Households that receive VHF television and FM radio over the air, and have no roof aerial, need an indoor antenna that they can set by hand. The product is a set-top telescopic antenna: two telescopic rods on a foot, with a lead to the receiver. It stands on the receiver or a shelf in a dry living room. The user plugs it in, spreads the rods, pulls them to length and turns the foot for the best signal. Everything must then stay where it was put. Closed, it must fit on an ordinary shelf. It must not scratch what it stands on.

Receivers often stand close to a wall, so the plug and its lead may take little room behind the set. The antenna is sold at a low price and sent by post, so cost and mass both count.

| Need | Target or limit |
|---|---|
| Yearly volume | 30,000 |
| Factory cost | €10 at most |
| Tuned by rod length (quarter wave) | at least 75 to 110 MHz |
| Height, closed | 530 mm at most |
| Foot, width x depth | 125 x 95 mm at most |
| Mass, complete | 1.2 kg at most |
| Swing of each rod | upright to within 5° of level, both sides; an open rod stays at any angle |
| Steadiness | stands with one rod open and level; does not tip when a rod is swung by its tip |
| Pull to slide a section | 1 to 10 N |
| Pull on the end of an open rod | 48 N without damage |
| Plug | male, IEC 61169-2, 75 ohm |
| Room behind the receiver's socket | 20 mm at most |
| Service life | 10 years |

**Design reasoning**

**What the frequencies and the hand ask for**

A quarter wave is 300/(4 x 75) = 1.0 m at 75 MHz and 0.68 m at 110 MHz. Each rod must therefore open to at least 1 m and close below 0.68 m. The hard load case is an open rod lying level. I expect about 57 g with its centre 0.38 m out, which is 0.21 N m at the pivot. The pivot must hold more than that, yet slip before the foot tips.

**Three sections in each rod**

Two sections would save a joint. At the 530 mm limit, with the pivot about 50 mm up, a closed rod is 480 mm long. Some 32 mm is lost at the hub and 41 mm in overlap, so the second section travels about 407 mm. The rod opens to 887 mm, which is too short.

Three sections do it: a 7 mm tube with a 0.4 mm wall, a 5 mm tube with a 0.25 mm wall and a 2 mm rod. The closed rod measures 405 mm from pivot to tip. Strokes of 309 and 304 mm open it to 1,019 mm.

The tubes are brass, which solders, conducts and lets the mouth be rolled in as a collar. The thin rod is spring steel. If the hub slips at 0.37 N m, the most that the foot allows, raising the open rod from level by its tip takes (0.37 + 0.21)/1.019 = 0.57 N. Over 322 mm of exposed rod that is 0.18 N m, or 230 MPa in a 2 mm section. Soft brass wire would stay bent.

The tip caps are aluminium, glued on over 8 mm of the rod. A pull of 48 N puts about 1 MPa on the 50 mm² of epoxy. A pressed nylon cap would relax, and after ten years the loosest might hold only about 40 N. The rod's end is blunt, in case a cap is ever lost.

**Friction that tolerates drawn tube**

Squeezing one tube directly on the next gives a stiff fit, and 0.1 mm on a bore would make it loose or jammed. Instead, each moving section has a turned brass slider at its foot, with two phosphor bronze leaves in a groove. The free edges of the leaves stand about 0.11 mm outside the bore's radius, and the tube bends them in. A bore 0.1 mm off size changes this by 0.05 mm, so the force changes by about half but does not vanish. I estimate 4.3 N for the middle tube and 5.5 N for the rod. The leaves also carry the signal across the joint.

The sliders stop under the rolled collars. The larger one is 41 mm long, and all of it stays in the outer tube to take the open rod's bending.

**A pivot that does not bend iron**

Two separate pivots would need two screws and two sets of springs. One shared axis is cheaper, provided that one rod does not drag the other.

The obvious clamp pulls the foot's two ears together. An iron ear at least 35 mm wide and 11 mm thick, loaded 29 mm above its root, needs 5 kN or more to move 0.1 mm (3EI/L³). That loses. Instead, a brass sleeve slides in each ear, and an M6 screw squeezes the stack between the sleeves. The ears only locate it.

Six disc springs in series let the nut set the force finely.

Each hub rubs on two 18 mm faces that are pegged to a fixed centre spacer. With a mean radius of 7.6 mm and a friction of 0.2, a fixed force of 140 N would let it slip at 2 x 0.2 x 140 x 0.0076 = 0.43 N m. With a friction of 0.3 it would slip at 0.64 N m, which is too tight for the foot. So the nut is set by measured slip, at 0.30 N m, which exceeds 0.21 N m. That takes 0.30/(2 x 0.2 x 0.0076) = 99 N, or 66 N with a friction of 0.3. Each spring is then flattened by 0.14 or 0.08 mm, which is 0.9 or 0.5 turns of the nut. A screw head in each hub lands in a saddle on the spacer when the rod is level.

**How heavy the foot must be**

A closed rod, swung by its cap, loads the foot more than an open one. Upright, it takes 0.30/0.405 = 0.74 N, acting 0.453 m above the table: 0.34 N m. Raising it from a slant takes a little more, which I estimate at 0.37 N m. If the other rod is open and level on the side towards which this one is swung, the foot must resist 0.37 + 0.21 = 0.58 N m.

A pivot that slips at 0.64 N m would ask for about 1.0 N m. At the limits of 1.2 kg and 125 mm width, the antenna resists only 1.2 x 9.81 x 0.0625 = 0.74 N m. So the looser pivot wins, though it eats into the margin against wear.

The foot is 123 x 85 mm; only its width resists the swing. Solid, it would weigh 1.35 kg and bring the antenna to 1.59 kg, so it is hollowed 9 mm deep underneath, with walls of at least 3.5 mm. It weighs about 0.88 kg, and the whole antenna about 1.13 kg. On its felt pad, 121 mm wide, it resists 1.13 x 9.81 x 0.0605 = 0.67 N m.

The cost aim settles the material. Zinc die casting gives a finer surface, but zinc costs more per kilogram. Cast iron under paint wins.

**The signal past a turning joint**

A wire soldered to each rod would flex at every swing. Instead, a bronze ring turns with each hub and rubs on a still brass tag, under the force that the pivot needs anyway. The lead is soldered to the tags, so its ends never move. Its cores are woven through holes in the spacer, so the bends take a pull and not the solder.

The hubs are bakelite, which insulates and keeps its shape under steady pressure. It is brittle, so an aluminium rim is glued round each hub. The spacer is glass-filled nylon.

**A plug that lies flat behind the set**

A straight plug needs its own length plus the lead's bend behind the socket. An angled one sends the lead sideways and takes 13 mm. A balun inside matches the 300 ohm twin lead to 75 ohm. The brass sleeve and pin have the standard's diameters.

**Making 30,000 a year**

- The foot is cast, then milled and drilled only at the sole, the seat, the ears and the screw holes. The fork and the hollow have 1.5° of draft and stay as cast.
- Hubs are compression moulded with cored backs; the rod's socket is drilled afterwards.
- Spacer and plug halves are injection moulded, with draft.
- Sliders, foot plugs and sleeves are turned from free-cutting brass bar, the hubs' rims from aluminium tube and the caps from aluminium bar.
- The rods' tubes are sawn from drawn stock, countersunk, rolled in at the mouth and plated. The inner rod is cut from wire and its end chamfered. The plug's pin is cold headed.
- Leaves, rings, tags and washers are stamped from strip.
- Screws, nut, disc springs, wave washers, lead and balun are bought.

Front and rear arms use the same pieces, which halves the tools. That choice also serves the cost aim.

**Order of assembly**

1. Glue the rims on the hubs.
2. Build each rod from the inside out: solder the sliders, lay in the leaves, feed each section into the next from below, solder in the foot plug and glue on the cap.
3. Push the rod into its hub and fix it with the contact ring, wave washer and M3 screw.
4. Solder and close the plug. Weave the lead through the spacer and solder it to the tags.
5. Put tags, arms and thrust washers on the spacer and lower this stack into the fork.
6. Insert the sleeves and the pivot screw, then drive the two foot screws from below.
7. Add the springs and nut, tighten until the closed, upright rods slip at 0.74 N on their caps, and glue on the felt.

**Check against the brief**

| Target | Verdict |
|---|---|
| 30,000 a year | met by the choice of processes |
| €10 | not costed, which must be done before release; the iron foot and the shared arm pieces serve it |
| 75 to 110 MHz | met: 300/(4L) gives 74 MHz open and 185 MHz closed, in practice a few per cent lower |
| 530 mm closed | met: 453 mm with a rod upright |
| 125 x 95 mm | met: 123 x 85 mm |
| 1.2 kg | met as drawn: about 1.13 kg, or 1.15 kg with the lead; the first castings must be weighed, as a foot 0.05 kg heavier reaches the limit |
| Swing and hold | swing met, 90° each way; hold to be tested, 0.30 against 0.21 N m |
| Steadiness | standing met, 0.21 against 0.67 N m; swinging to be tested, at worst 0.58 against 0.67 N m |
| 1 to 10 N to slide | to be tested; estimated 2.0 to 8.5 N over the bore tolerance |
| 48 N pull | to be tested; it puts about 1 MPa on the caps' glue |
| IEC 61169-2 plug | diameters met, sleeve 9.5 mm and pin 2.4 mm; lengths to be checked against the standard, 75 ohm to be tested |
| 20 mm behind the socket | met: 13 mm |
| No scratches | met by the felt under the foot |
| 10 years | to be tested, above all the pivot's slip as its faces wear |

The weak spots are these:

- The slip has to stay above 0.21 N m, or an open rod drops, and below 0.37 N m, or the foot can tip when one rod is open and level and the other is swung towards the same side. The springs are flattened so little that 0.17 mm of wear in the whole stack can bring the slip from 0.30 down to 0.21 N m. It has to be tested that it stays between these limits as the faces wear.
- The hubs do not yield to the front or rear. There, about 0.4 N at the tip of an upright open rod tips the antenna. A foot at the limits of 95 mm and 1.2 kg would raise this only to about 0.5 N, so the buyer must be asked whether that is enough.
- Television channels above about 175 MHz are received with the rods off their quarter-wave resonance. How well has to be tested.

To the buyer: the antenna should not be released until its cost has been worked out, the first castings have been weighed, the plug's lengths have been checked against the standard, and the pivot's slip and wear, the steadiness in a swing, the pull to slide a section, the pull on the caps, the plug's 75 ohm and the reception above about 175 MHz have been tested. Please also tell us whether it is enough that the antenna withstands a push of about 0.4 N to the front or rear at the tip of an upright open rod.

design.py (build123d, millimetres) builds the pieces and their assembly, and ends with product, the parts list, where each made piece names the folder of its shop programs. Its other words: bodies: what moves as one, the first standing still; joins: how the copies of a body hold; joints: a tree, each at 0 in the pose drawn; after: joints that move first; holds_by: the pair that keeps a setting, or hand, or load; flexible: thin and springy; stops: copies that meet at the end of a range; cables: drawn only; order: each copy with the way it comes from, and how far; show: about six seconds of the product at work; slack: loose by nature, but captive; yearly: how many are made in a year; spec: the ratings, loads, sizes and flows of such a product.

FILE: design.py
"""Set-top telescopic dipole: two three-section rods on friction hubs in the fork of a cast foot."""
from math import cos, radians, sin, tan

from build123d import *


# Base
BASE_W = 123  # wide enough to stand against 0.6 N m
BASE_D = 85
FACE_LEAN = 10  # front and rear faces
SHOULDER_W, SHOULDER_H, SHOULDER_R = 113, 12.5, 14
NECK_H, NECK_R = 16.5, 13
EAR_H, EAR_R, EAR_LEAN = 59.5, 18.5, 12
EDGE_R = 8
PIVOT_H, EAR_HOLE = 47, 13
FLOOR_H, FLOOR_R, FORK_DRAFT = 18, 3, 1.5  # the fork is left as cast
SEAT_H, SEAT_W = 20, 12  # milled ridge under the spacer
SPOT_D, SPOT_AT = 18, 32  # spot face in the rear ear, room for a socket on the nut
HOLLOW_W, HOLLOW_D, HOLLOW_H, HOLLOW_R = 101, 73, 9, 10  # cast in the sole to save mass; the foot screws' heads sit in its roof
PAD_T, PAD_INSET = 1, 1  # felt

# Hubs
RIM_D, RIM_WALL, RIM_R = 50, 2, 1.5
RIM_HOLE, GLUE_PLAY, STEP_W, STEP_H = 7.5, 0.25, 0.75, 1.5  # the rim clears the rod, and stops on a step of the hub
HUB_D = RIM_D - 2 * RIM_WALL - GLUE_PLAY
HUB_T, HUB_WALL, HUB_BAR, BOSS_H = 11.5, 3, 13, 1  # cored from the inner face
DRAFT, SEAT_DRAFT = 1, 0.6
FRONT_LEAN, REAR_LEAN = 5, 3.5

# Pivot
JOURNAL_D, JOURNAL_NOSE, PIVOT_PLAY, KEY_PLAY = 10, 0.5, 0.3, 0.2
BORE_D, CONTACT_BORE = JOURNAL_D + PIVOT_PLAY, JOURNAL_D + 2 * PIVOT_PLAY
FACE_D, FACE_CORE = 18, 13.5  # friction faces; the spacer's are cored out round its journals
WASHER_T, CONTACT_T, TAIL_W = 2, 0.5, 7
KEY_D, KEY_AT, KEY_ANGLE, KEY_TAIL_W = 4, 28, 143, 10.5  # pegs that hold the thrust washers still
PEG_D, PEG_H, PEG_AT, EYE_D, EYE_AT = 3.2, 0.8, 12.5, 1.2, 17.5  # a tag's peg and solder eye
ROOT_AT = 16.5  # root screws, from the pivot
ROOT_SCREW_D, ROOT_SCREW_L, ROOT_HEAD_D, ROOT_HEAD_H, ROOT_HOLE = 3, 8, 5.6, 2.4, 3.4
WAVE_OD, WAVE_ID, WAVE_T = 7, 3.2, 0.5
SPACER_D, SPACER_T, WEB_T, STOP_T, STOP_DROP, STOP_H = 40, 9, 3, 8.5, 2, 4
FOOT_DROP, FOOT_T, POST_H, POST_R, ROOT_R = PIVOT_H - SEAT_H, 3, 11.5, 2, 0.6
FOOT_SCREWS = [(-14, 0), (14, 0)]
FOOT_SCREW_D, FOOT_SCREW_L, FOOT_HEAD_D, FOOT_HEAD_H = 3.5, 19, 6.6, 2.9
FOOT_HOLE, FOOT_PILOT, FOOT_SINK_D, FOOT_SINK, PILOT_L = 3.9, 2.8, 8, 10, 10
WEAVE_X, WEAVE_Y, WEAVE_HOLE = (10, 16), {1: -8.5, -1: -12.5}, 2.7  # each core of the lead is woven through two holes, and its bends take the pull
HUB_IN = SPACER_T / 2 + 2 * CONTACT_T
WASHER_AT = HUB_IN + HUB_T + BOSS_H
SLEEVE_AT = WASHER_AT + WASHER_T
JOURNAL_OUT, END_PLAY = 1.5, 1
JOURNAL_END = SLEEVE_AT + JOURNAL_OUT
FORK_W = 2 * (JOURNAL_END + END_PLAY)
SLEEVE_D, SLEEVE_L, SLEEVE_BORE, SLEEVE_CUP = EAR_HOLE - KEY_PLAY, 8.5, 6.2, JOURNAL_OUT + END_PLAY
NUT_AF, NUT_HEX_H, NUT_H, NUT_RING_D = 10, 5.2, 7, 9.4
SPRINGS, SPRING_OD, SPRING_ID, SPRING_T, SPRING_H = 6, 12.5, 6.2, 0.35, 0.8
SPRING_SET = 0.11  # at a friction of 0.25; the nut is set by the measured slip
SPRING_PITCH = SPRING_H - SPRING_SET
SCREW_D, SCREW_L, SCREW_HOLE = 6, 70, 6.3

# Head of the pivot screw, ISO 1580 M6
SCREW_HEAD_D, SCREW_HEAD_H, SLOT_W, SLOT_TURN = 12, 3.6, 1.6, -20

# Rods; heights are from the pivot
OUTER_D, OUTER_TOP = 7, 383
MIDDLE_D, MIDDLE_TOP = 5, 387
INNER_D, TIP_TOP = 2, 405
CAP_D, CAP_L, CAP_BELLY, CAP_FOOT, CAP_NOSE = 6, 14, 3.5, 3.8, 2.4
COLLAR_R = 0.8

# Inside the rods
OUTER_WALL, MIDDLE_WALL, COLLAR_T, LEAD_IN = 0.4, 0.25, 0.6, 0.15
OUTER_BORE, MIDDLE_BORE = OUTER_D - 2 * OUTER_WALL, MIDDLE_D - 2 * MIDDLE_WALL
SLIDE_PLAY, SOLDER_PLAY, PRESS, BREAK = 0.2, 0.1, 0.05, 0.2
SOCKET_D, SOCKET_FLOOR, FOOT_PLUG_L, SPIGOT_L = 7.1, 11, 21, 11
SLIDER_BODY, SLIDER_LAND, LARGE_CUP, SMALL_CUP, VENT_D = 21, 3, 20, 8, 3.5
LEAF_L, LEAF_SPINE, LEAF_ANGLE, LEAF_LIP, LEAF_PLAY = 16, 1, 55, 0.8, 0.1
RAMP_L, RAMP_W = 3, 0.7
SEAT_L, LEAF_AT = LEAF_L + 2 * LEAF_PLAY, SLIDER_LAND + LEAF_PLAY
HOOK_NECK, HOOK_R, HOOK_L, HOOK_HOLE = 0.3, 0.5, 0.5, 1.6
HOOK_AT = LEAF_AT - HOOK_R
LARGE_LEAF = (5.1, 2.42, 0.15)  # diameter of its groove, inner radius of its wings, thickness
SMALL_LEAF = (3.5, 1.52, 0.12)
CAP_HOLE, CAP_GRIP = INNER_D + SOLDER_PLAY, 8  # the cap is glued on the rod, with the same play as the soldered joints
LARGE_FOOT = SOCKET_FLOOR + FOOT_PLUG_L
OUTER_FOOT = LARGE_FOOT - SPIGOT_L
MIDDLE_FOOT = LARGE_FOOT + SLIDER_BODY
INNER_FOOT = MIDDLE_FOOT + SLIDER_BODY
OUTER_L, MIDDLE_L = OUTER_TOP - OUTER_FOOT, MIDDLE_TOP - MIDDLE_FOOT
INNER_L = TIP_TOP - CAP_L + CAP_GRIP - INNER_FOOT
MIDDLE_STROKE = OUTER_TOP - COLLAR_T - MIDDLE_FOOT - LARGE_CUP
INNER_STROKE = MIDDLE_TOP - COLLAR_T - INNER_FOOT - SMALL_CUP

# Angled plug; its sleeve and pin are the male face of IEC 61169-2
PLUG_L, PLUG_W, PLUG_R = 27, 17, 1.5
PLUG_END = PLUG_W / 2 - PLUG_L
NOSE_D, NOSE_H = 12.5, 1.5
PLUG_SCREWS = [(-14.5, 5), (-9, -5)]
COAX_D, COAX_BORE, COAX_OUT, COAX_LEAD, PIN_D, PIN_NOSE = 9.5, 8, 10, 0.4, 2.4, 0.8

# Inside the plug
SHELL_H, COVER_H, PLUG_WALL, PLUG_PLAY = 4.5, 7, 1.5, 0.15
LUG_W, LUG_H, LUG_RIB = 1, 1.2, (2.6, 1.4)
PLUG_SCREW_D, PLUG_SCREW_L, PLUG_HEAD_D, PLUG_HEAD_H, PLUG_GRIP, PLUG_PILOT = 2.2, 6.5, 4.2, 1.8, 1.5, 1.7
FLANGE_D, FLANGE_T, KNURL_D, KNURL_L, KNURL_BITE = 12.8, 0.8, 9.9, 2.5, 0.1
EARTH_HOLE, EARTH_AT = 0.8, (-4, 4)
COAX_FOOT = SHELL_H - PLUG_WALL - FLANGE_T
COAX_L = SHELL_H + NOSE_H + COAX_OUT - COAX_FOOT
INSULATOR_D, INSULATOR_L, LIP_D, LIP_T = COAX_BORE + PRESS, 4, 9.5, 1.2
RIB_AT, RIB_T, SNUB_AT, SNUB_H = 3.8, 1.2, PLUG_END + 4.6, 1.5
PIN_AT, CUP_HOLE, CUP_D, CUP_H = COAX_FOOT - LIP_T, PIN_D + 2 * PLUG_PLAY, 4.5, 1.5
PIN_L, PIN_TAIL, PIN_COLLAR_D, PIN_COLLAR_T = 14.2, PIN_AT + COVER_H - PLUG_WALL - PLUG_PLAY, 3.6, 0.8
TURRET_D, TURRET_W, TURRET_AT = 2, 1, -3.5
BALUN_L, BALUN_W, BALUN_H, BALUN_PITCH, BALUN_HOLE = 6.2, 7, 4.2, 2.8, 1.7
BALUN_AT = Vector(-8, 2, PLUG_WALL - COVER_H + BALUN_H / 2)

CORE_D = 2.5
NOTCH_W, NOTCH_H = 2 * CORE_D - 0.2, 0.8 * CORE_D  # its way into the plug
RISER = [((22.5, 0), (0, 1)), ((15.5, 16), (-1, 1)), ((7, 21), (-1, 0.6)), ((4, 28), (0, 1))]  # places from the pivot and headings, between the hubs
COILS = [  # to the right of the rod, behind it, and up it
    (9, 7, 54), (6, -4, 77), (0, -8, 98), (-4, -6, 124), (-7, 1, 144), (2, 8, 160), (13, 4, 185), (13, -4, 205), (6, -8, 223),
    (-4, -6, 243), (-13, 3, 238), (-4, 9, 226), (11, 9, 234), (18, 0, 243), (6, -9, 249), (-6, -1, 252), (2, 8, 260), (13, 3, 270),
    (12, -5, 286), (4, -8, 298), (-8, -1, 318), (2, 8, 331), (14, 6, 345), (18, -1, 358), (6, -9, 374), (-10, -1, 363), (-8, 8, 340),
    (3, 13, 327), (13, 1, 316), (3, -13, 303), (-7, -2, 283), (0, 13, 260), (13, 2, 239), (1, -13, 225), (-9, -2, 212), (1, 13, 198),
    (14, 3, 183), (3, -10, 168), (-10, -2, 156), (1, 12, 154), (14, 0, 149), (-2, -12, 143), (-16, 1, 139), (-4, 9, 122), (12, 0, 123),
    (-3, -13, 133), (-23, -1, 143), (0, 13, 138), (21, 3, 142), (6, -13, 153), (-10, -4, 153), (4, 13, 161), (17, -2, 180), (3, -12, 199),
    (-13, -2, 215), (5, 13, 219), (23, 0, 225), (4, -14, 243), (-14, -6, 265), (2, -16, 288), (21, -7, 308), (9, -13, 344), (-14, -3, 369),
    (3, 9, 370), (21, 7, 362),
]

ON_FLOOR = (Align.CENTER, Align.CENTER, Align.MIN)
HANGING = (Align.CENTER, Align.CENTER, Align.MAX)


def make_base_body():
    """The foot and its tower, before the fork is opened."""
    apex = EAR_H - EAR_R + EAR_R / sin(radians(EAR_LEAN))
    neck = (apex - NECK_H) * tan(radians(EAR_LEAN))
    with BuildPart() as body:
        with BuildSketch(Plane.XZ) as front:
            side = [(BASE_W / 2, 0), (SHOULDER_W / 2, SHOULDER_H), (neck, NECK_H)]
            Polygon(*side, (0, apex), *[(-x, z) for x, z in side[::-1]], align=None)
            for height, radius in ((apex, EAR_R), (NECK_H, NECK_R), (SHOULDER_H, SHOULDER_R)):
                fillet([v for v in front.vertices() if abs(v.Y - height) < 0.001], radius)
        extrude(amount=BASE_D, both=True)
        with BuildSketch(Plane.YZ):
            Trapezoid(BASE_D, 2 * EAR_H, 90 - FACE_LEAN, align=(Align.CENTER, Align.MIN))
        extrude(amount=BASE_W, both=True, mode=Mode.INTERSECT)
        fillet([e for e in body.edges() if e.center().Z > 1 and abs(e.center().Y) > 1], EDGE_R)
    return body.part


def fork(stock=0):
    """The gap between the ears; a ridge runs along its floor."""
    root, ridge = FORK_W / 2, SEAT_W / 2
    with BuildSketch(Plane.YZ) as gap:
        side = [(ridge - stock, SEAT_H + stock), (ridge + SEAT_H - FLOOR_H, FLOOR_H), (root, FLOOR_H),
                (root + EAR_H * tan(radians(FORK_DRAFT)), FLOOR_H + EAR_H)]
        Polygon(*side, *[(-y, z) for y, z in side[::-1]], align=None)
        fillet(gap.vertices().group_by(Axis.Y)[0], FLOOR_R)
    return gap.sketch


def make_base():
    with BuildPart() as base:
        add(make_base_body())
        extrude(fork(), BASE_W, both=True, mode=Mode.SUBTRACT)
        with BuildSketch():
            RectangleRounded(HOLLOW_W, HOLLOW_D, HOLLOW_R)
        extrude(amount=HOLLOW_H, taper=FORK_DRAFT, mode=Mode.SUBTRACT)
        with Locations(Plane.XZ * Pos(0, PIVOT_H)):
            Cylinder(EAR_HOLE / 2, BASE_D, mode=Mode.SUBTRACT)
        with Locations(Plane.XZ * Pos(0, PIVOT_H, -SPOT_AT)):
            Cylinder(SPOT_D / 2, BASE_D, align=HANGING, mode=Mode.SUBTRACT)
        with Locations(Rot(X=180)), Locations(*FOOT_SCREWS):
            CounterBoreHole(FOOT_HOLE / 2, FOOT_SINK_D / 2, FOOT_SINK)
    return base.part


def make_felt_pad():
    with BuildPart() as pad:
        with BuildSketch():
            RectangleRounded(BASE_W - 2 * PAD_INSET, BASE_D - 2 * PAD_INSET, EDGE_R - PAD_INSET)
            with Locations(*FOOT_SCREWS):
                Circle(FOOT_SINK_D / 2 + PAD_INSET, mode=Mode.SUBTRACT)
        extrude(amount=PAD_T)
    return pad.part


def make_hub_moulding():
    """Inner face on z = 0; the bar that takes the rod points along y; only the boss rubs on the thrust washer."""
    with BuildPart() as hub:
        slope = tan(radians(SEAT_DRAFT))
        Cylinder(HUB_D / 2 - STEP_W, STEP_H, align=ON_FLOOR)
        with Locations((0, 0, STEP_H)):
            Cone(HUB_D / 2, HUB_D / 2 - slope * (HUB_T - STEP_H), HUB_T - STEP_H, align=ON_FLOOR)
        Cylinder(FACE_D / 2, HUB_T + BOSS_H, align=ON_FLOOR)
        Cone(BORE_D / 2 + slope * (HUB_T + BOSS_H), BORE_D / 2, HUB_T + BOSS_H, align=ON_FLOOR, mode=Mode.SUBTRACT)
        with BuildSketch() as core:
            Circle(HUB_D / 2 - HUB_WALL)
            Circle(FACE_D / 2, mode=Mode.SUBTRACT)
            Rectangle(HUB_BAR, HUB_D, align=(Align.CENTER, Align.MIN), mode=Mode.SUBTRACT)
            fillet(core.vertices(), HUB_WALL / 2)
        extrude(amount=HUB_T - HUB_WALL, mode=Mode.SUBTRACT)
        walls = [f for f in hub.faces() if abs(f.bounding_box().size.Z - HUB_T + HUB_WALL) < 0.01]
        draft(walls, Plane.XY, -DRAFT)
    return hub.part


def make_hub():
    with BuildPart() as hub:
        add(make_hub_moulding())
        with Locations(Location((0, SOCKET_FLOOR, HUB_T / 2), (-90, 0, 0))):
            Cylinder(SOCKET_D / 2, HUB_D, align=ON_FLOOR, mode=Mode.SUBTRACT)
        with Locations((0, ROOT_AT)):
            Cylinder(ROOT_HOLE / 2, HUB_T / 2, align=ON_FLOOR, mode=Mode.SUBTRACT)
    return hub.part


def make_hub_rim():
    """Hoop round the brittle hub; outer edge on z = 0."""
    with BuildPart() as rim:
        Cylinder(RIM_D / 2, HUB_T, align=HANGING)
        fillet(rim.edges().sort_by(Axis.Z)[-1], RIM_R)
        CounterBoreHole(RIM_D / 2 - RIM_WALL - STEP_W, RIM_D / 2 - RIM_WALL, HUB_T - STEP_H)
        with Locations(Location((0, 0, -HUB_T / 2), (-90, 0, 0))):
            Cylinder(RIM_HOLE / 2, RIM_D, align=ON_FLOOR, mode=Mode.SUBTRACT)
    return rim.part


def tailed_ring(t, bore, tail, *holes):
    """A friction face with a tail along y; holes are (distance, diameter), and the tail ends round the last."""
    reach = holes[-1][0]
    with BuildPart() as ring:
        with BuildSketch() as face:
            Circle(FACE_D / 2)
            with Locations((0, reach / 2)):
                SlotCenterToCenter(reach, tail, rotation=90)
            fillet([v for v in face.vertices() if 0 < v.Y < FACE_D / 2], 2)
            for y, d in ((0, bore), *holes):
                with Locations((0, y)):
                    Circle(d / 2, mode=Mode.SUBTRACT)
        extrude(amount=t)
    return ring.part


def make_thrust_washer():
    return tailed_ring(WASHER_T, JOURNAL_D + KEY_PLAY, KEY_TAIL_W, (KEY_AT, KEY_D + KEY_PLAY))


def make_contact_ring():
    """Slip contact: it turns with the hub and rubs on the still tag at every angle."""
    return tailed_ring(CONTACT_T, CONTACT_BORE, TAIL_W, (ROOT_AT, ROOT_HOLE))


def make_contact_tag():
    """Its tail sits on a peg of the spacer and ends in a solder eye."""
    return tailed_ring(CONTACT_T, CONTACT_BORE, TAIL_W, (PEG_AT, PEG_D + KEY_PLAY), (EYE_AT, EYE_D))


def make_spacer():
    """Screwed to the base, it carries a hub on each journal and holds all four friction faces still; saddles stop a root screw's head when its rod lies level."""
    key = (-KEY_AT * sin(radians(KEY_ANGLE)), KEY_AT * cos(radians(KEY_ANGLE)))
    with BuildPart() as spacer:
        with BuildSketch():
            Circle(SPACER_D / 2)
            Rectangle(SPACER_D, FOOT_DROP, align=(Align.CENTER, Align.MAX))
        extrude(amount=WEB_T / 2)
        with BuildSketch(Plane.XY.offset(STOP_T / 2)):
            with Locations((0, -STOP_DROP)):
                Rectangle(SPACER_D - 1, STOP_H, align=(Align.CENTER, Align.MAX))
            with Locations((ROOT_AT, PIVOT_PLAY), (-ROOT_AT, PIVOT_PLAY)):
                Circle(ROOT_HEAD_D / 2 + PIVOT_PLAY, mode=Mode.SUBTRACT)
            with Locations((0, -FOOT_DROP)):
                Rectangle(SPACER_D - 1, 2 * FOOT_T)
                with Locations(*FOOT_SCREWS):
                    RectangleRounded(STOP_T, 2 * POST_H, POST_R)
        extrude(amount=-STOP_T / 2, taper=-DRAFT)
        split(bisect_by=Plane.XZ.offset(FOOT_DROP), keep=Keep.BOTTOM)
        Cylinder(FACE_D / 2, SPACER_T / 2, align=ON_FLOOR)
        with Locations((0, 0, WEB_T / 2)):
            Cylinder(FACE_CORE / 2, SPACER_T, align=ON_FLOOR, mode=Mode.SUBTRACT)
        for place, d, top in (((0, -PEG_AT), PEG_D, SPACER_T / 2 + PEG_H), ((0, 0), JOURNAL_D, JOURNAL_END), (key, KEY_D, JOURNAL_END)):
            with Locations(place):
                Cone(d / 2 + top * tan(radians(SEAT_DRAFT)), d / 2, top, align=ON_FLOOR)
        chamfer(spacer.edges().group_by(Axis.Z)[-1], JOURNAL_NOSE)
        roots = spacer.edges().filter_by(GeomType.CIRCLE).filter_by_position(Axis.Z, WEB_T / 2 - 0.01, WEB_T / 2 + 0.01)
        fillet([e for e in roots if e.is_closed], ROOT_R)
        Cone(SCREW_HOLE / 2, SCREW_HOLE / 2 + JOURNAL_END * tan(radians(SEAT_DRAFT)), JOURNAL_END, align=ON_FLOOR, mode=Mode.SUBTRACT)
        mirror(about=Plane.XY)
        with Locations(*[(x, y) for x in WEAVE_X for y in WEAVE_Y.values()]):
            Hole(WEAVE_HOLE / 2)
        add(foot_pilots(), mode=Mode.SUBTRACT)
    return spacer.part


def foot_pilots():
    with BuildPart() as pins:
        with BuildSketch(Plane.XZ.offset(FOOT_DROP)), Locations(*FOOT_SCREWS):
            Circle(FOOT_PILOT / 2)
        extrude(amount=-PILOT_L, taper=SEAT_DRAFT)
    return pins.part


def make_pivot_sleeve():
    """It slides in an ear and carries the end of a journal; its face on z = 0 passes the screw's force to the thrust washer."""
    with BuildPart() as sleeve:
        Cylinder(SLEEVE_D / 2, SLEEVE_L, align=HANGING)
        chamfer(sleeve.edges().sort_by(Axis.Z)[-1], BREAK)
        CounterBoreHole(SLEEVE_BORE / 2, (JOURNAL_D + KEY_PLAY) / 2, SLEEVE_CUP)
    return sleeve.part


def collared_tube(d, bore, length, inner):
    """A tube whose mouth is rolled in round the next section; its foot is countersunk to let the leaves in."""
    with BuildPart() as tube:
        Cylinder(d / 2, length, align=ON_FLOOR)
        fillet(tube.edges().sort_by(Axis.Z)[-1], COLLAR_R)
        Cylinder(bore / 2, length - COLLAR_T, align=ON_FLOOR, mode=Mode.SUBTRACT)
        Cylinder((inner + SLIDE_PLAY) / 2, length, align=ON_FLOOR, mode=Mode.SUBTRACT)
        chamfer(tube.faces().sort_by(Axis.Z)[0].inner_wires().edges(), LEAD_IN)
    return tube.part


def make_outer_tube():
    return collared_tube(OUTER_D, OUTER_BORE, OUTER_L, MIDDLE_D)


def make_middle_tube():
    return collared_tube(MIDDLE_D, MIDDLE_BORE, MIDDLE_L, INNER_D)


def make_inner_rod():
    with BuildPart() as rod:
        Cylinder(INNER_D / 2, INNER_L, align=ON_FLOOR)
        chamfer(rod.edges().sort_by(Axis.Z)[-1], BREAK)
    return rod.part

def make_foot_plug():
    """The outer tube is soldered down on its shoulder; its head stands on the socket's floor and takes the root screw."""
    with BuildPart() as plug:
        Cylinder((OUTER_BORE - SOLDER_PLAY) / 2, FOOT_PLUG_L, align=ON_FLOOR)
        chamfer(plug.edges().sort_by(Axis.Z)[-1], BREAK)
        Cylinder(OUTER_D / 2, FOOT_PLUG_L - SPIGOT_L, align=ON_FLOOR)
        with Locations(Location((0, 0, ROOT_AT - SOCKET_FLOOR), (-90, 0, 0))):
            Cylinder(ROOT_SCREW_D / 2, 2 * OUTER_D, mode=Mode.SUBTRACT)  # M3
    return plug.part


def slider(bore, groove, section, cup):
    """The enlarged foot of a section, which is soldered in its cup: it runs in the bore, drives two leaves by the shoulders of its groove, and stops under the collar."""
    with BuildPart() as body:
        Cylinder((bore - SLIDE_PLAY) / 2, SLIDER_BODY + cup, align=ON_FLOOR)
        with BuildSketch(Plane.XY.offset(SLIDER_LAND)):
            Circle(bore / 2)
            Circle(groove / 2, mode=Mode.SUBTRACT)
        extrude(amount=SEAT_L, mode=Mode.SUBTRACT)
        with Locations((0, 0, SLIDER_BODY)):
            Cylinder((section + SOLDER_PLAY) / 2, cup, align=ON_FLOOR, mode=Mode.SUBTRACT)
        with Locations((0, 0, HOOK_AT)):
            Cylinder(HOOK_HOLE / 2, bore, rotation=(0, 90, 0), mode=Mode.SUBTRACT)
    return body.part

def make_large_slider():
    with BuildPart() as body:
        add(slider(OUTER_BORE, LARGE_LEAF[0], MIDDLE_D, LARGE_CUP))
        Hole(VENT_D / 2)
    return body.part


def make_small_slider():
    return slider(MIDDLE_BORE, SMALL_LEAF[0], INNER_D, SMALL_CUP)


def leaf(groove, radius, t):
    """Its spine lies on the groove and hooks into the cross hole; its wings are drawn free, and the tube rides up their ramps and bends them in by about 0.1."""
    with BuildPart() as strip:
        with Locations((groove / 2, 0)):
            spine = Box(t, LEAF_SPINE / 2, LEAF_L, align=Align.MIN)
        revolve(spine.faces().sort_by(Axis.Y)[-1], Axis((groove / 2 - radius, LEAF_SPINE / 2, 0), (0, 0, 1)), LEAF_ANGLE)
        extrude(strip.faces().sort_by(Axis.Y)[-1], LEAF_LIP)
        tip = strip.faces().sort_by(Axis.Y)[-1]
        chamfer(tip.edges().sort_by(Axis.Z)[-1], RAMP_L, RAMP_W, reference=tip)
        extrude(spine.faces().sort_by(Axis.Z)[0], HOOK_NECK)
        revolve(strip.faces().sort_by(Axis.Z)[0], Axis((groove / 2 - HOOK_R, 0, -HOOK_NECK), (0, 1, 0)), 90)
        extrude(strip.faces().filter_by(Axis.X).sort_by(Axis.Z)[0], HOOK_L)
        mirror(about=Plane.XZ)
    return strip.part


def make_large_leaf():
    return leaf(*LARGE_LEAF)


def make_small_leaf():
    return leaf(*SMALL_LEAF)


def make_tip_cap():
    with BuildPart() as cap:
        with BuildSketch(Plane.XZ):
            with BuildLine():
                belly, foot, nose = (CAP_D / 2, CAP_BELLY), (CAP_FOOT / 2, 0), (CAP_NOSE / 2, CAP_L)
                TangentArc(belly, nose, tangent=(-tan(radians(DRAFT)), 1))
                TangentArc(belly, foot, tangent=(-tan(radians(DRAFT)), -1))
                Polyline(foot, (0, 0), (0, CAP_L), nose)
            make_face()
        revolve(axis=Axis.Z)
        fillet(cap.faces().sort_by(Axis.Z)[-1].edges(), CAP_NOSE / 2)
        Cylinder(CAP_HOLE / 2, CAP_GRIP, align=ON_FLOOR, mode=Mode.SUBTRACT)
        chamfer(cap.faces().sort_by(Axis.Z)[0].inner_wires().edges(), BREAK)
    return cap.part


def plug_outline(inset=0):
    with BuildSketch() as outline:
        Rectangle(-PLUG_END - inset, PLUG_W - 2 * inset, align=(Align.MAX, Align.CENTER))
        Circle(PLUG_W / 2 - inset)
        if not inset:
            fillet(outline.vertices().group_by(Axis.X)[0], PLUG_R)
    return outline.sketch


def plug_half(height, boss):
    """An open box on z = 0, with a boss for each screw: one in the corner, one on the side wall."""
    (x1, y1), (x2, y2) = PLUG_SCREWS
    with BuildPart() as half:
        extrude(plug_outline(), height, taper=DRAFT)
        fillet(half.faces().sort_by(Axis.Z)[-1].edges(), 1)
        with BuildSketch():
            add(plug_outline(PLUG_WALL))
            with Locations((x1 + boss / 2, y1 - boss / 2)):
                RectangleRounded(PLUG_W, PLUG_W, boss / 2, align=(Align.MAX, Align.MIN), mode=Mode.SUBTRACT)
            with Locations((x2, y2 + boss / 2)):
                SlotOverall(PLUG_W, boss, rotation=90, align=(Align.MAX, Align.CENTER), mode=Mode.SUBTRACT)
        extrude(amount=height - PLUG_WALL, taper=DRAFT, mode=Mode.SUBTRACT)
        fillet(half.faces().filter_by(Plane.XY).sort_by(Axis.Z)[-2].edges(), PLUG_WALL / 3)
    return half.part


def make_plug_shell():
    with BuildPart() as shell:
        add(plug_half(SHELL_H, PLUG_HEAD_D + 2))
        with Locations((0, 0, SHELL_H)):
            Cone(NOSE_D / 2, NOSE_D / 2 - 0.5, NOSE_H, align=ON_FLOOR)
            Cylinder((KNURL_D - KNURL_BITE) / 2, 2 * PLUG_WALL, mode=Mode.SUBTRACT)
        with BuildSketch(Plane.XY.offset(SHELL_H - PLUG_WALL)), Locations((SNUB_AT, 0)):
            Rectangle(RIB_T, NOTCH_W)  # bends the lead down behind its notch
        extrude(amount=PLUG_WALL - SHELL_H - SNUB_H, taper=DRAFT)
        with Locations(Pos(Z=SHELL_H)), Locations(*PLUG_SCREWS):
            CounterBoreHole(PLUG_SCREW_D / 2 + 0.1, PLUG_HEAD_D / 2 + 0.1, SHELL_H - PLUG_GRIP)
    return shell.part


def make_plug_cover():
    with BuildPart() as cover:
        add(mirror(plug_half(COVER_H, PLUG_SCREW_D + 2.6), Plane.XY, mode=Mode.PRIVATE))
        with BuildSketch(Plane.XY.offset(PLUG_WALL - COVER_H)), PolarLocations(PLUG_W / 2 - PLUG_WALL, 3, -90, 270):
            Rectangle(*LUG_RIB)
        extrude(amount=COVER_H - PLUG_WALL, taper=DRAFT)
        with PolarLocations(PLUG_W / 2 - PLUG_WALL - PLUG_PLAY / 2, 3, -90, 270):
            Box(LUG_W, LUG_W, LUG_H, align=(Align.MAX, Align.CENTER, Align.MIN))  # lugs on those ribs centre the shell
        with BuildSketch(Plane.XY.offset(PLUG_WALL - COVER_H)), Locations((0, RIB_AT), (0, -RIB_AT)):
            Rectangle(LIP_D / 2, RIB_T)  # ribs that back the insulator
        extrude(amount=COVER_H - PLUG_WALL + PIN_AT, taper=DRAFT)
        with BuildSketch(Plane.XY.offset(PLUG_WALL - COVER_H)):
            Circle(CUP_D / 2)  # cup for the pin's tail
            Circle(CUP_HOLE / 2, mode=Mode.SUBTRACT)
        extrude(amount=CUP_H)
        with Locations((PLUG_END, 0)):
            Box(2 * PLUG_WALL + 1, NOTCH_W, NOTCH_H, align=HANGING, mode=Mode.SUBTRACT)  # pinches the lead
        with Locations(*PLUG_SCREWS):
            Hole(PLUG_PILOT / 2, COVER_H - PLUG_WALL)
    return cover.part


def make_plug_sleeve():
    with BuildPart() as sleeve:
        Cylinder(COAX_D / 2, COAX_L, align=ON_FLOOR)
        chamfer(sleeve.edges().sort_by(Axis.Z)[-1], COAX_LEAD)
        Cylinder(KNURL_D / 2, FLANGE_T + KNURL_L, align=ON_FLOOR)  # knurled, so that it can't turn in the shell
        Cylinder(FLANGE_D / 2, FLANGE_T, align=ON_FLOOR)
        Hole(COAX_BORE / 2)
        with Locations(EARTH_AT):
            Hole(EARTH_HOLE / 2)  # the balun's earth wire is soldered in here
    return sleeve.part


def make_plug_insulator():
    with BuildPart() as insulator:
        Cylinder(INSULATOR_D / 2, INSULATOR_L, align=ON_FLOOR)
        chamfer(insulator.edges().sort_by(Axis.Z)[-1], COAX_LEAD)
        Cylinder(LIP_D / 2, LIP_T, align=HANGING)
        Hole((PIN_D - PRESS) / 2)
    return insulator.part


def make_plug_pin():
    """Pressed into the insulator up to its collar; the balun's wire is wrapped and soldered in the groove of its tail, which the cover's floor backs."""
    with BuildPart() as pin:
        Cylinder(PIN_D / 2, PIN_L, align=ON_FLOOR)
        fillet(pin.edges().sort_by(Axis.Z)[-1], PIN_NOSE)
        Cylinder(PIN_COLLAR_D / 2, PIN_COLLAR_T, align=HANGING)
        Cylinder(PIN_D / 2, PIN_TAIL, align=HANGING)
        with BuildSketch(Plane.XY.offset(TURRET_AT)):
            Circle(PIN_D)
            Circle(TURRET_D / 2, mode=Mode.SUBTRACT)
        extrude(amount=TURRET_W / 2, both=True, mode=Mode.SUBTRACT)
    return pin.part


def make_balun():
    with BuildPart() as core:
        with BuildSketch(Plane.YZ):
            SlotOverall(BALUN_W, BALUN_H)
            with GridLocations(BALUN_PITCH, 0, 2, 1):
                Circle(BALUN_HOLE / 2, mode=Mode.SUBTRACT)
        extrude(amount=BALUN_L / 2, both=True)
    return core.part


def pan_screw(d, length, head_d, head_h, slot, slots=1):
    with BuildPart() as screw:
        Cylinder(head_d / 2, head_h, align=ON_FLOOR)
        fillet(screw.edges().sort_by(Axis.Z)[-1], head_h / 2)
        Cylinder(d / 2, length, align=HANGING)
        with Locations((0, 0, head_h)), PolarLocations(0, slots, angular_range=180):
            Box(head_d / slots, slot, slot, align=HANGING, mode=Mode.SUBTRACT)
    return screw.part


def make_pivot_screw():
    return pan_screw(SCREW_D, SCREW_L, SCREW_HEAD_D, SCREW_HEAD_H, SLOT_W)


def make_root_screw():
    return pan_screw(ROOT_SCREW_D, ROOT_SCREW_L, ROOT_HEAD_D, ROOT_HEAD_H, 0.8, slots=2)


def make_foot_screw():
    return pan_screw(FOOT_SCREW_D, FOOT_SCREW_L, FOOT_HEAD_D, FOOT_HEAD_H, 1, slots=2)


def make_plug_screw():
    return pan_screw(PLUG_SCREW_D, PLUG_SCREW_L, PLUG_HEAD_D, PLUG_HEAD_H, 0.6)


def make_nut():
    with BuildPart() as nut:
        with BuildSketch():
            RegularPolygon(NUT_AF / 2, 6, major_radius=False)
        extrude(amount=NUT_HEX_H)
        Cylinder(NUT_RING_D / 2, NUT_H, align=ON_FLOOR)
        Hole(SCREW_D / 2)
    return nut.part


def make_wave_washer():
    """Drawn pressed flat."""
    with BuildPart() as washer:
        Cylinder(WAVE_OD / 2, WAVE_T, align=ON_FLOOR)
        Hole(WAVE_ID / 2)
    return washer.part


def make_disc_spring():
    """Drawn unloaded; the screw flattens each by SPRING_SET."""
    with BuildPart() as disc:
        with BuildSketch(Plane.XZ):
            Polygon((SPRING_OD / 2, 0), (SPRING_OD / 2, SPRING_T), (SPRING_ID / 2, SPRING_H), (SPRING_ID / 2, SPRING_H - SPRING_T), align=None)
        revolve(axis=Axis.Z)
    return disc.part


# Places: the stack's z points to the viewer, and each rod's z runs from the pivot to its tip
PIVOT = Location((0, 0, PAD_T + PIVOT_H), (90, 0, 0))
SIDES = [PIVOT, PIVOT * Rot(Y=180)]
HUBS = [side * Rot(Z=lean) * Pos(Z=HUB_IN) for side, lean in zip(SIDES, (FRONT_LEAN, -REAR_LEAN))]
RODS = [hub * Location((0, 0, HUB_T / 2), (-90, 0, 0)) for hub in HUBS]
ROOTS = [hub * Location((0, ROOT_AT, -CONTACT_T), (0, 180, 0)) for hub in HUBS]
FRONT_END, REAR_END = [side * Pos(Z=SLEEVE_AT + SLEEVE_L) for side in SIDES]
PLUG = Location((23.5, -10, 395), (100, 0, -30))


def at(place, *point):
    return (place * Pos(*point)).position


def way(place, *direction):
    return at(place, *direction) - place.position


def lead_core(side):
    """One core of the twin lead, from its tag to the balun; side is 1 for the front rod's and -1 for the rear rod's."""
    x, y, face = side * CORE_D / 2, WEAVE_Y[side], side * (WEB_T + CORE_D) / 2
    first, second = WEAVE_X
    weave = [((0, -EYE_AT, side * SPACER_T / 2), (1, 0, -side)), ((first / 2, (y - EYE_AT) / 2, face), (first, y + EYE_AT, 0)),
             ((first, y, 0), (0, 0, -side)), (((first + second) / 2, y, -face), (1, 0, 0)), ((second, y, 0), (0, 0, side)),
             ((SPACER_D / 2, y + 1, face), (1, 1, 0)), *[((*p, x), (*d, 0)) for p, d in RISER]]
    path = [("base", at(PIVOT, *p), way(PIVOT, *d)) for p, d in weave]
    entry = at(PLUG, PLUG_END, 0, -NOTCH_H / 2)
    points = [at(PIVOT, *RISER[-1][0]), *[at(RODS[0], *p) for p in COILS], entry]
    across = way(PIVOT, 0, 0, 1)
    for before, point, after in zip(points, points[1:], points[2:]):
        along = ((after - point).normalized() + (point - before).normalized()).normalized()
        across = (across - along * across.dot(along)).normalized()
        path.append(("front rod", point + across * x, along))
    y = x if across.dot(way(PLUG, 0, 1, 0)) > 0 else -x
    terminal = BALUN_AT + (-BALUN_L / 2, y / CORE_D * BALUN_PITCH, 0)
    inside = [(PLUG_END, y, -NOTCH_H / 2), (PLUG_END + PLUG_WALL, y, -NOTCH_H / 2), (SNUB_AT, y, -SNUB_H - CORE_D / 2), terminal]
    path += [("plug", at(PLUG, *p), way(PLUG, 1, 0, 0)) for p in inside]
    return {"d": CORE_D, "finish": "#2c322e plastic", "through": path}


def balun_tail(side, end, direction):
    start = BALUN_AT + (BALUN_L / 2, side * BALUN_PITCH / 2, 0)
    return {"d": 0.4, "finish": "copper", "through": [("plug", at(PLUG, *start), way(PLUG, 1, 0, 0)), ("plug", at(PLUG, *end), way(PLUG, *direction))]}


if __name__ == "__main__":
    washer, tag, ring, hub, rim = make_thrust_washer(), make_contact_tag(), make_contact_ring(), make_hub(), make_hub_rim()
    outer, middle, inner, cap = make_outer_tube(), make_middle_tube(), make_inner_rod(), make_tip_cap()
    foot_plug, large_slider, small_slider = make_foot_plug(), make_large_slider(), make_small_slider()
    large_leaf, small_leaf = make_large_leaf(), make_small_leaf()
    sleeve, spring, wave_washer = make_pivot_sleeve(), make_disc_spring(), make_wave_washer()
    root_screw, foot_screw, plug_screw = make_root_screw(), make_foot_screw(), make_plug_screw()
    leaves = [rod * Rot(Z=turn) * Pos(Z=LEAF_AT) for rod in RODS for turn in (0, 180)]
    assembly = Compound(children=[
        Pos(Z=PAD_T) * make_base(),  # Base-1
        Pos() * make_felt_pad(),  # Felt pad-1
        PIVOT * make_spacer(),  # Spacer-1
        *[Location((x, y, PAD_T + FOOT_SINK), (180, 0, 0)) * foot_screw for x, y in FOOT_SCREWS],  # Foot screw
        *[side * Pos(Z=SLEEVE_AT) * Rot(Y=180) * sleeve for side in SIDES],  # Pivot sleeve
        FRONT_END * Rot(Z=SLOT_TURN) * make_pivot_screw(),  # Pivot screw-1
        *[REAR_END * Pos(Z=(k + 0.5) * SPRING_PITCH) * Rot(Y=180 * (k + 1)) * Pos(Z=-SPRING_H / 2) * spring for k in range(SPRINGS)],  # Disc spring
        REAR_END * Pos(Z=SPRINGS * SPRING_PITCH) * make_nut(),  # Nut-1
        *[side * Pos(Z=WASHER_AT) * Rot(Z=turn) * washer for side, turn in zip(SIDES, (KEY_ANGLE, -KEY_ANGLE))],  # Thrust washer
        *[side * Pos(Z=SPACER_T / 2) * Rot(Z=180) * tag for side in SIDES],  # Contact tag
        *[place * hub for place in HUBS],  # Hub
        *[place * Pos(Z=HUB_T) * rim for place in HUBS],  # Hub rim
        *[place * Pos(Z=-CONTACT_T) * ring for place in HUBS],  # Contact ring
        *[place * wave_washer for place in ROOTS],  # Wave washer
        *[place * Pos(Z=WAVE_T) * root_screw for place in ROOTS],  # Root screw
        *[rod * Pos(Z=SOCKET_FLOOR) * foot_plug for rod in RODS],  # Foot plug
        *[rod * Pos(Z=OUTER_FOOT) * outer for rod in RODS],  # Outer tube
        *[rod * Pos(Z=LARGE_FOOT) * large_slider for rod in RODS],  # Large slider
        *[place * Pos(Z=LARGE_FOOT) * large_leaf for place in leaves],  # Large leaf
        *[rod * Pos(Z=MIDDLE_FOOT) * middle for rod in RODS],  # Middle tube
        *[rod * Pos(Z=MIDDLE_FOOT) * small_slider for rod in RODS],  # Small slider
        *[place * Pos(Z=MIDDLE_FOOT) * small_leaf for place in leaves],  # Small leaf
        *[rod * Pos(Z=INNER_FOOT) * inner for rod in RODS],  # Inner rod
        *[rod * Pos(Z=TIP_TOP - CAP_L) * cap for rod in RODS],  # Tip cap
        PLUG * make_plug_cover(),  # Plug cover-1
        PLUG * make_plug_shell(),  # Plug shell-1
        PLUG * Pos(Z=COAX_FOOT) * make_plug_sleeve(),  # Plug sleeve-1
        PLUG * Pos(Z=COAX_FOOT) * make_plug_insulator(),  # Plug insulator-1
        PLUG * Pos(Z=PIN_AT) * make_plug_pin(),  # Plug pin-1
        PLUG * Pos(BALUN_AT) * make_balun(),  # Balun-1
        *[PLUG * Pos(x, y, PLUG_GRIP) * plug_screw for x, y in PLUG_SCREWS],  # Plug screw
    ])

ENDS = {1: "front", 2: "rear"}


def rod_steps(n):
    """One rod is built from the inside out, and pinned in its hub."""
    up, out = way(RODS[n - 1], 0, 0, 1), way(HUBS[n - 1], 0, 0, 1)
    side, end = way(RODS[n - 1], 1, 0, 0), ENDS[n]

    def leaves(size):
        return [{"put": [f"{size} leaf-{2 * n - 1}"], "from": side, "travel": 10}, {"put": [f"{size} leaf-{2 * n}"], "from": -side, "travel": 10}]

    return [
        {"group": f"{end} hub", "steps": [{"put": [f"Hub-{n}"]}, {"put": [f"Hub rim-{n}"], "from": -out, "travel": 20}]},
        {"group": f"{end} arm", "steps": [
            {"put": [f"Inner rod-{n}"]}, {"put": [f"Small slider-{n}"], "from": -up, "travel": 15}, *leaves("Small"),
            {"put": [f"Middle tube-{n}"], "from": up, "travel": 400}, {"put": [f"Large slider-{n}"], "from": -up, "travel": 30}, *leaves("Large"),
            {"put": [f"Outer tube-{n}"], "from": up, "travel": 430}, {"put": [f"Foot plug-{n}"], "from": -up, "travel": 20},
            {"put": [f"Tip cap-{n}"], "from": up, "travel": 15}, {"put": [f"@{end} hub"], "from": -up, "travel": 20},
            *[{"put": [f"{piece}-{n}"], "from": -out, "travel": 15} for piece in ("Contact ring", "Wave washer", "Root screw")]]}]


def made(folder, material, finish, **more):
    return {"folder": folder, "material": material, "finish": finish, **more}


FORWARD, BACK, PLUG_UP = [0, -1, 0], [0, 1, 0], way(PLUG, 0, 0, 1)

product = {
    "name": "Set-top telescopic antenna",
    "yearly": 30000,

    "pieces": {
        "Base": made("base", "cast iron", "#8c8c78 paint"),
        "Felt pad": made("felt_pad", "felt", "dark grey felt"),
        "Spacer": made("spacer", "PA6-GF30", "black plastic"),
        "Pivot sleeve": made("pivot_sleeve", "brass C360", "brass"),
        "Thrust washer": made("thrust_washer", "brass C260", "brass"),
        "Contact tag": made("contact_tag", "brass C260", "nickel"),
        "Contact ring": made("contact_ring", "phosphor bronze", "bronze"),
        "Hub": made("hub", "bakelite", "black plastic"),
        "Hub rim": made("hub_rim", "aluminium 6061-T6", "aluminium"),
        "Foot plug": made("foot_plug", "brass C360", "brass"),
        "Outer tube": made("outer_tube", "brass C260", "chrome"),
        "Middle tube": made("middle_tube", "brass C260", "chrome"),
        "Inner rod": made("inner_rod", "spring steel", "nickel"),
        "Large slider": made("large_slider", "brass C360", "brass"),
        "Small slider": made("small_slider", "brass C360", "brass"),
        "Large leaf": made("large_leaf", "phosphor bronze", "bronze", flexible=True),
        "Small leaf": made("small_leaf", "phosphor bronze", "bronze", flexible=True),
        "Tip cap": made("tip_cap", "aluminium 6061-T6", "aluminium"),
        "Plug shell": made("plug_shell", "ABS", "#71837d plastic"),
        "Plug cover": made("plug_cover", "ABS", "#71837d plastic"),
        "Plug sleeve": made("plug_sleeve", "brass C360", "nickel"),
        "Plug insulator": made("plug_insulator", "PA6", "black plastic"),
        "Plug pin": made("plug_pin", "brass C260", "nickel"),
        "Pivot screw": {"bought": "slotted pan head screw ISO 1580 M6x70", "material": "steel", "finish": "nickel", "grams": 16,
                        "threads": [{"male": True, "d": SCREW_D, "pitch": 1, "from": [0, 0, 0], "to": [0, 0, -SCREW_L]}]},
        "Nut": {"bought": "ISO7040 M6"},
        "Disc spring": {"bought": "disc spring DIN 2093 C, 12.5 x 6.2 x 0.35, 151 N", "material": "spring steel 51CrV4",
                        "finish": "phosphated, dark grey", "grams": 0.25, "flexible": True},
        "Root screw": {"bought": "ISO7045 M3x8"},
        "Wave washer": {"bought": "DIN137 M3"},
        "Foot screw": {"bought": "TAPPING 3.5x19"},
        "Plug screw": {"bought": "TAPPING 2.2x6.5"},
        "Balun": {"bought": "balun 300 to 75 ohm, wound on a two-hole ferrite core", "material": "ferrite", "finish": "dark grey", "grams": 0.8},
    },
    "bodies": {
        "base": ["Base-1"],
        **{f"{end} rod": [f"{p}-{n}" for p in ("Hub", "Hub rim", "Contact ring", "Wave washer", "Root screw", "Foot plug", "Outer tube")] for n, end in ENDS.items()},
        **{f"{end} middle": [f"Middle tube-{n}", f"Large slider-{n}", f"Large leaf-{2 * n - 1}", f"Large leaf-{2 * n}"] for n, end in ENDS.items()},
        **{f"{end} tip": [f"Inner rod-{n}", f"Small slider-{n}", f"Small leaf-{2 * n - 1}", f"Small leaf-{2 * n}", f"Tip cap-{n}"] for n, end in ENDS.items()},
        "plug": ["Plug cover-1", "Plug shell-1", "Plug sleeve-1", "Plug insulator-1", "Plug pin-1", "Balun-1", "Plug screw-1", "Plug screw-2"],
    },

    "joins": [
        ["Felt pad-1", "Base-1", "glue"],
        *[[f"{a}-{n}", f"{b}-{n}", how] for n in ENDS for a, b, how in (
            ("Hub rim", "Hub", "glue"),  # epoxy, set before the rod goes in
            # soft solder, on brass that the plating leaves bare
            ("Small slider", "Inner rod", "solder"), ("Large slider", "Middle tube", "solder"), ("Foot plug", "Outer tube", "solder"),
            ("Tip cap", "Inner rod", "glue"))],
        ["Plug pin-1", "Plug insulator-1", "press"], ["Plug insulator-1", "Plug sleeve-1", "press"], ["Plug sleeve-1", "Plug shell-1", "press"],
        ["Balun-1", "Plug cover-1", "glue"],
    ],
    "joints": [
        *[{"name": f"{end} swing", "type": "hinge", "on": "base", "moves": f"{end} rod", "at": PIVOT.position, "axis": BACK,
           "range": [lean - 90, lean + 90], "holds_by": [f"Thrust washer-{n}", f"Hub-{n}"], **more}
          for (n, end), lean, more in zip(ENDS.items(), (FRONT_LEAN, REAR_LEAN), ({"after": {"plug.lean": -50}}, {}))],
        *[{"name": f"{end} middle", "type": "slide", "on": f"{end} rod", "moves": f"{end} middle", "at": at(rod, 0, 0, OUTER_TOP), "axis": way(rod, 0, 0, 1),
           "range": [0, MIDDLE_STROKE], "holds_by": [f"Large leaf-{2 * n}", f"Outer tube-{n}"]} for (n, end), rod in zip(ENDS.items(), RODS)],
        *[{"name": f"{end} tip", "type": "slide", "on": f"{end} middle", "moves": f"{end} tip", "at": at(rod, 0, 0, MIDDLE_TOP), "axis": way(rod, 0, 0, 1),
           "range": [0, INNER_STROKE], "holds_by": [f"Small leaf-{2 * n}", f"Middle tube-{n}"]} for (n, end), rod in zip(ENDS.items(), RODS)],
        {"name": "plug", "type": "ball", "on": "front rod", "moves": "plug", "at": at(RODS[0], *COILS[-1]), "axis": way(PLUG, 1, 0, 0),
         "range": [-60, 60], "slack": True},
    ],
    "stops": [
        *[{"joint": f"{end} swing", "at": lean + level, "between": [f"Root screw-{n}", "Spacer-1"]}
          for (n, end), lean in zip(ENDS.items(), (FRONT_LEAN, REAR_LEAN)) for level in (-90, 90)],
        *[{"joint": f"{end} {joint}", "at": stroke, "between": [f"{a}-{n}", f"{b}-{n}"]} for n, end in ENDS.items() for joint, stroke, a, b in (
            ("middle", 0, "Large slider", "Foot plug"), ("middle", MIDDLE_STROKE, "Large slider", "Outer tube"),
            ("tip", 0, "Small slider", "Large slider"), ("tip", INNER_STROKE, "Small slider", "Middle tube"))],
    ],
    "cables": [lead_core(1), lead_core(-1),
               balun_tail(-1, (-TURRET_D / 2, 0, PIN_AT + TURRET_AT), (1, 0, 0)), balun_tail(1, (*EARTH_AT, COAX_FOOT), (0, 0, 1))],
    # The lead is woven into the spacer and soldered to the tags before the arms go on; the balun is soldered to lead, pin and sleeve before the plug is shut
    "order": [
        *rod_steps(1), *rod_steps(2),
        {"group": "stack", "steps": [
            {"put": ["Spacer-1"]},
            *[{"put": [name], "from": side, "travel": 25} for n, side in ((1, FORWARD), (2, BACK))
              for name in (f"Contact tag-{n}", f"@{ENDS[n]} arm", f"Thrust washer-{n}")]]},
        {"group": "contacts", "steps": [
            {"put": ["Plug insulator-1"]}, {"put": ["Plug pin-1"], "from": -PLUG_UP, "travel": 20}, {"put": ["Plug sleeve-1"], "from": PLUG_UP, "travel": 20}]},
        {"group": "plug", "steps": [
            {"put": ["Plug cover-1"]}, {"put": ["Balun-1"], "from": PLUG_UP, "travel": 10}, {"put": ["@contacts"], "from": PLUG_UP, "travel": 15},
            {"put": ["Plug shell-1"], "from": PLUG_UP, "travel": 20}, {"put": ["Plug screw-1", "Plug screw-2"], "from": PLUG_UP, "travel": 15}]},
        {"put": ["Base-1"]}, {"put": ["@stack"], "from": [0, 0, 1], "travel": 60},
        {"put": ["Pivot sleeve-1"], "from": FORWARD, "travel": 25}, {"put": ["Pivot sleeve-2"], "from": BACK, "travel": 25},
        {"put": ["Pivot screw-1"], "from": FORWARD, "travel": 85}, {"put": ["Foot screw-1", "Foot screw-2"], "from": [0, 0, -1], "travel": 35},
        *[{"put": [f"Disc spring-{k + 1}"], "from": BACK, "travel": 20} for k in range(SPRINGS)], {"put": ["Nut-1"], "from": BACK, "travel": 20},
        {"put": ["@plug"], "from": [1, 0, 0], "travel": 40}, {"put": ["Felt pad-1"], "from": [0, 0, -1], "travel": 10},
    ],
    "show": [
        {"move": {"front swing": FRONT_LEAN + 40, "rear swing": REAR_LEAN - 40}, "seconds": 1.2},
        {"move": {"front tip": INNER_STROKE, "rear tip": INNER_STROKE}, "seconds": 1},
        {"move": {"front middle": MIDDLE_STROKE, "rear middle": MIDDLE_STROKE}, "seconds": 1},
        {"move": {"front swing": FRONT_LEAN + 80, "rear swing": REAR_LEAN - 80}, "seconds": 1.3},
        {"move": {"front tip": 0, "rear tip": 0, "front middle": 0, "rear middle": 0}, "seconds": 1},
        {"move": {"front swing": 0, "rear swing": 0}, "seconds": 1},
    ],
    "spec": {"size": [BASE_W, None, 455],
             "loads": [{"on": "Tip cap-1", "newtons": 48, "way": way(RODS[0], 0, 0, 1)}, *[{"joint": f"{end} swing", "newtons": 5} for end in ENDS.values()]]},
}
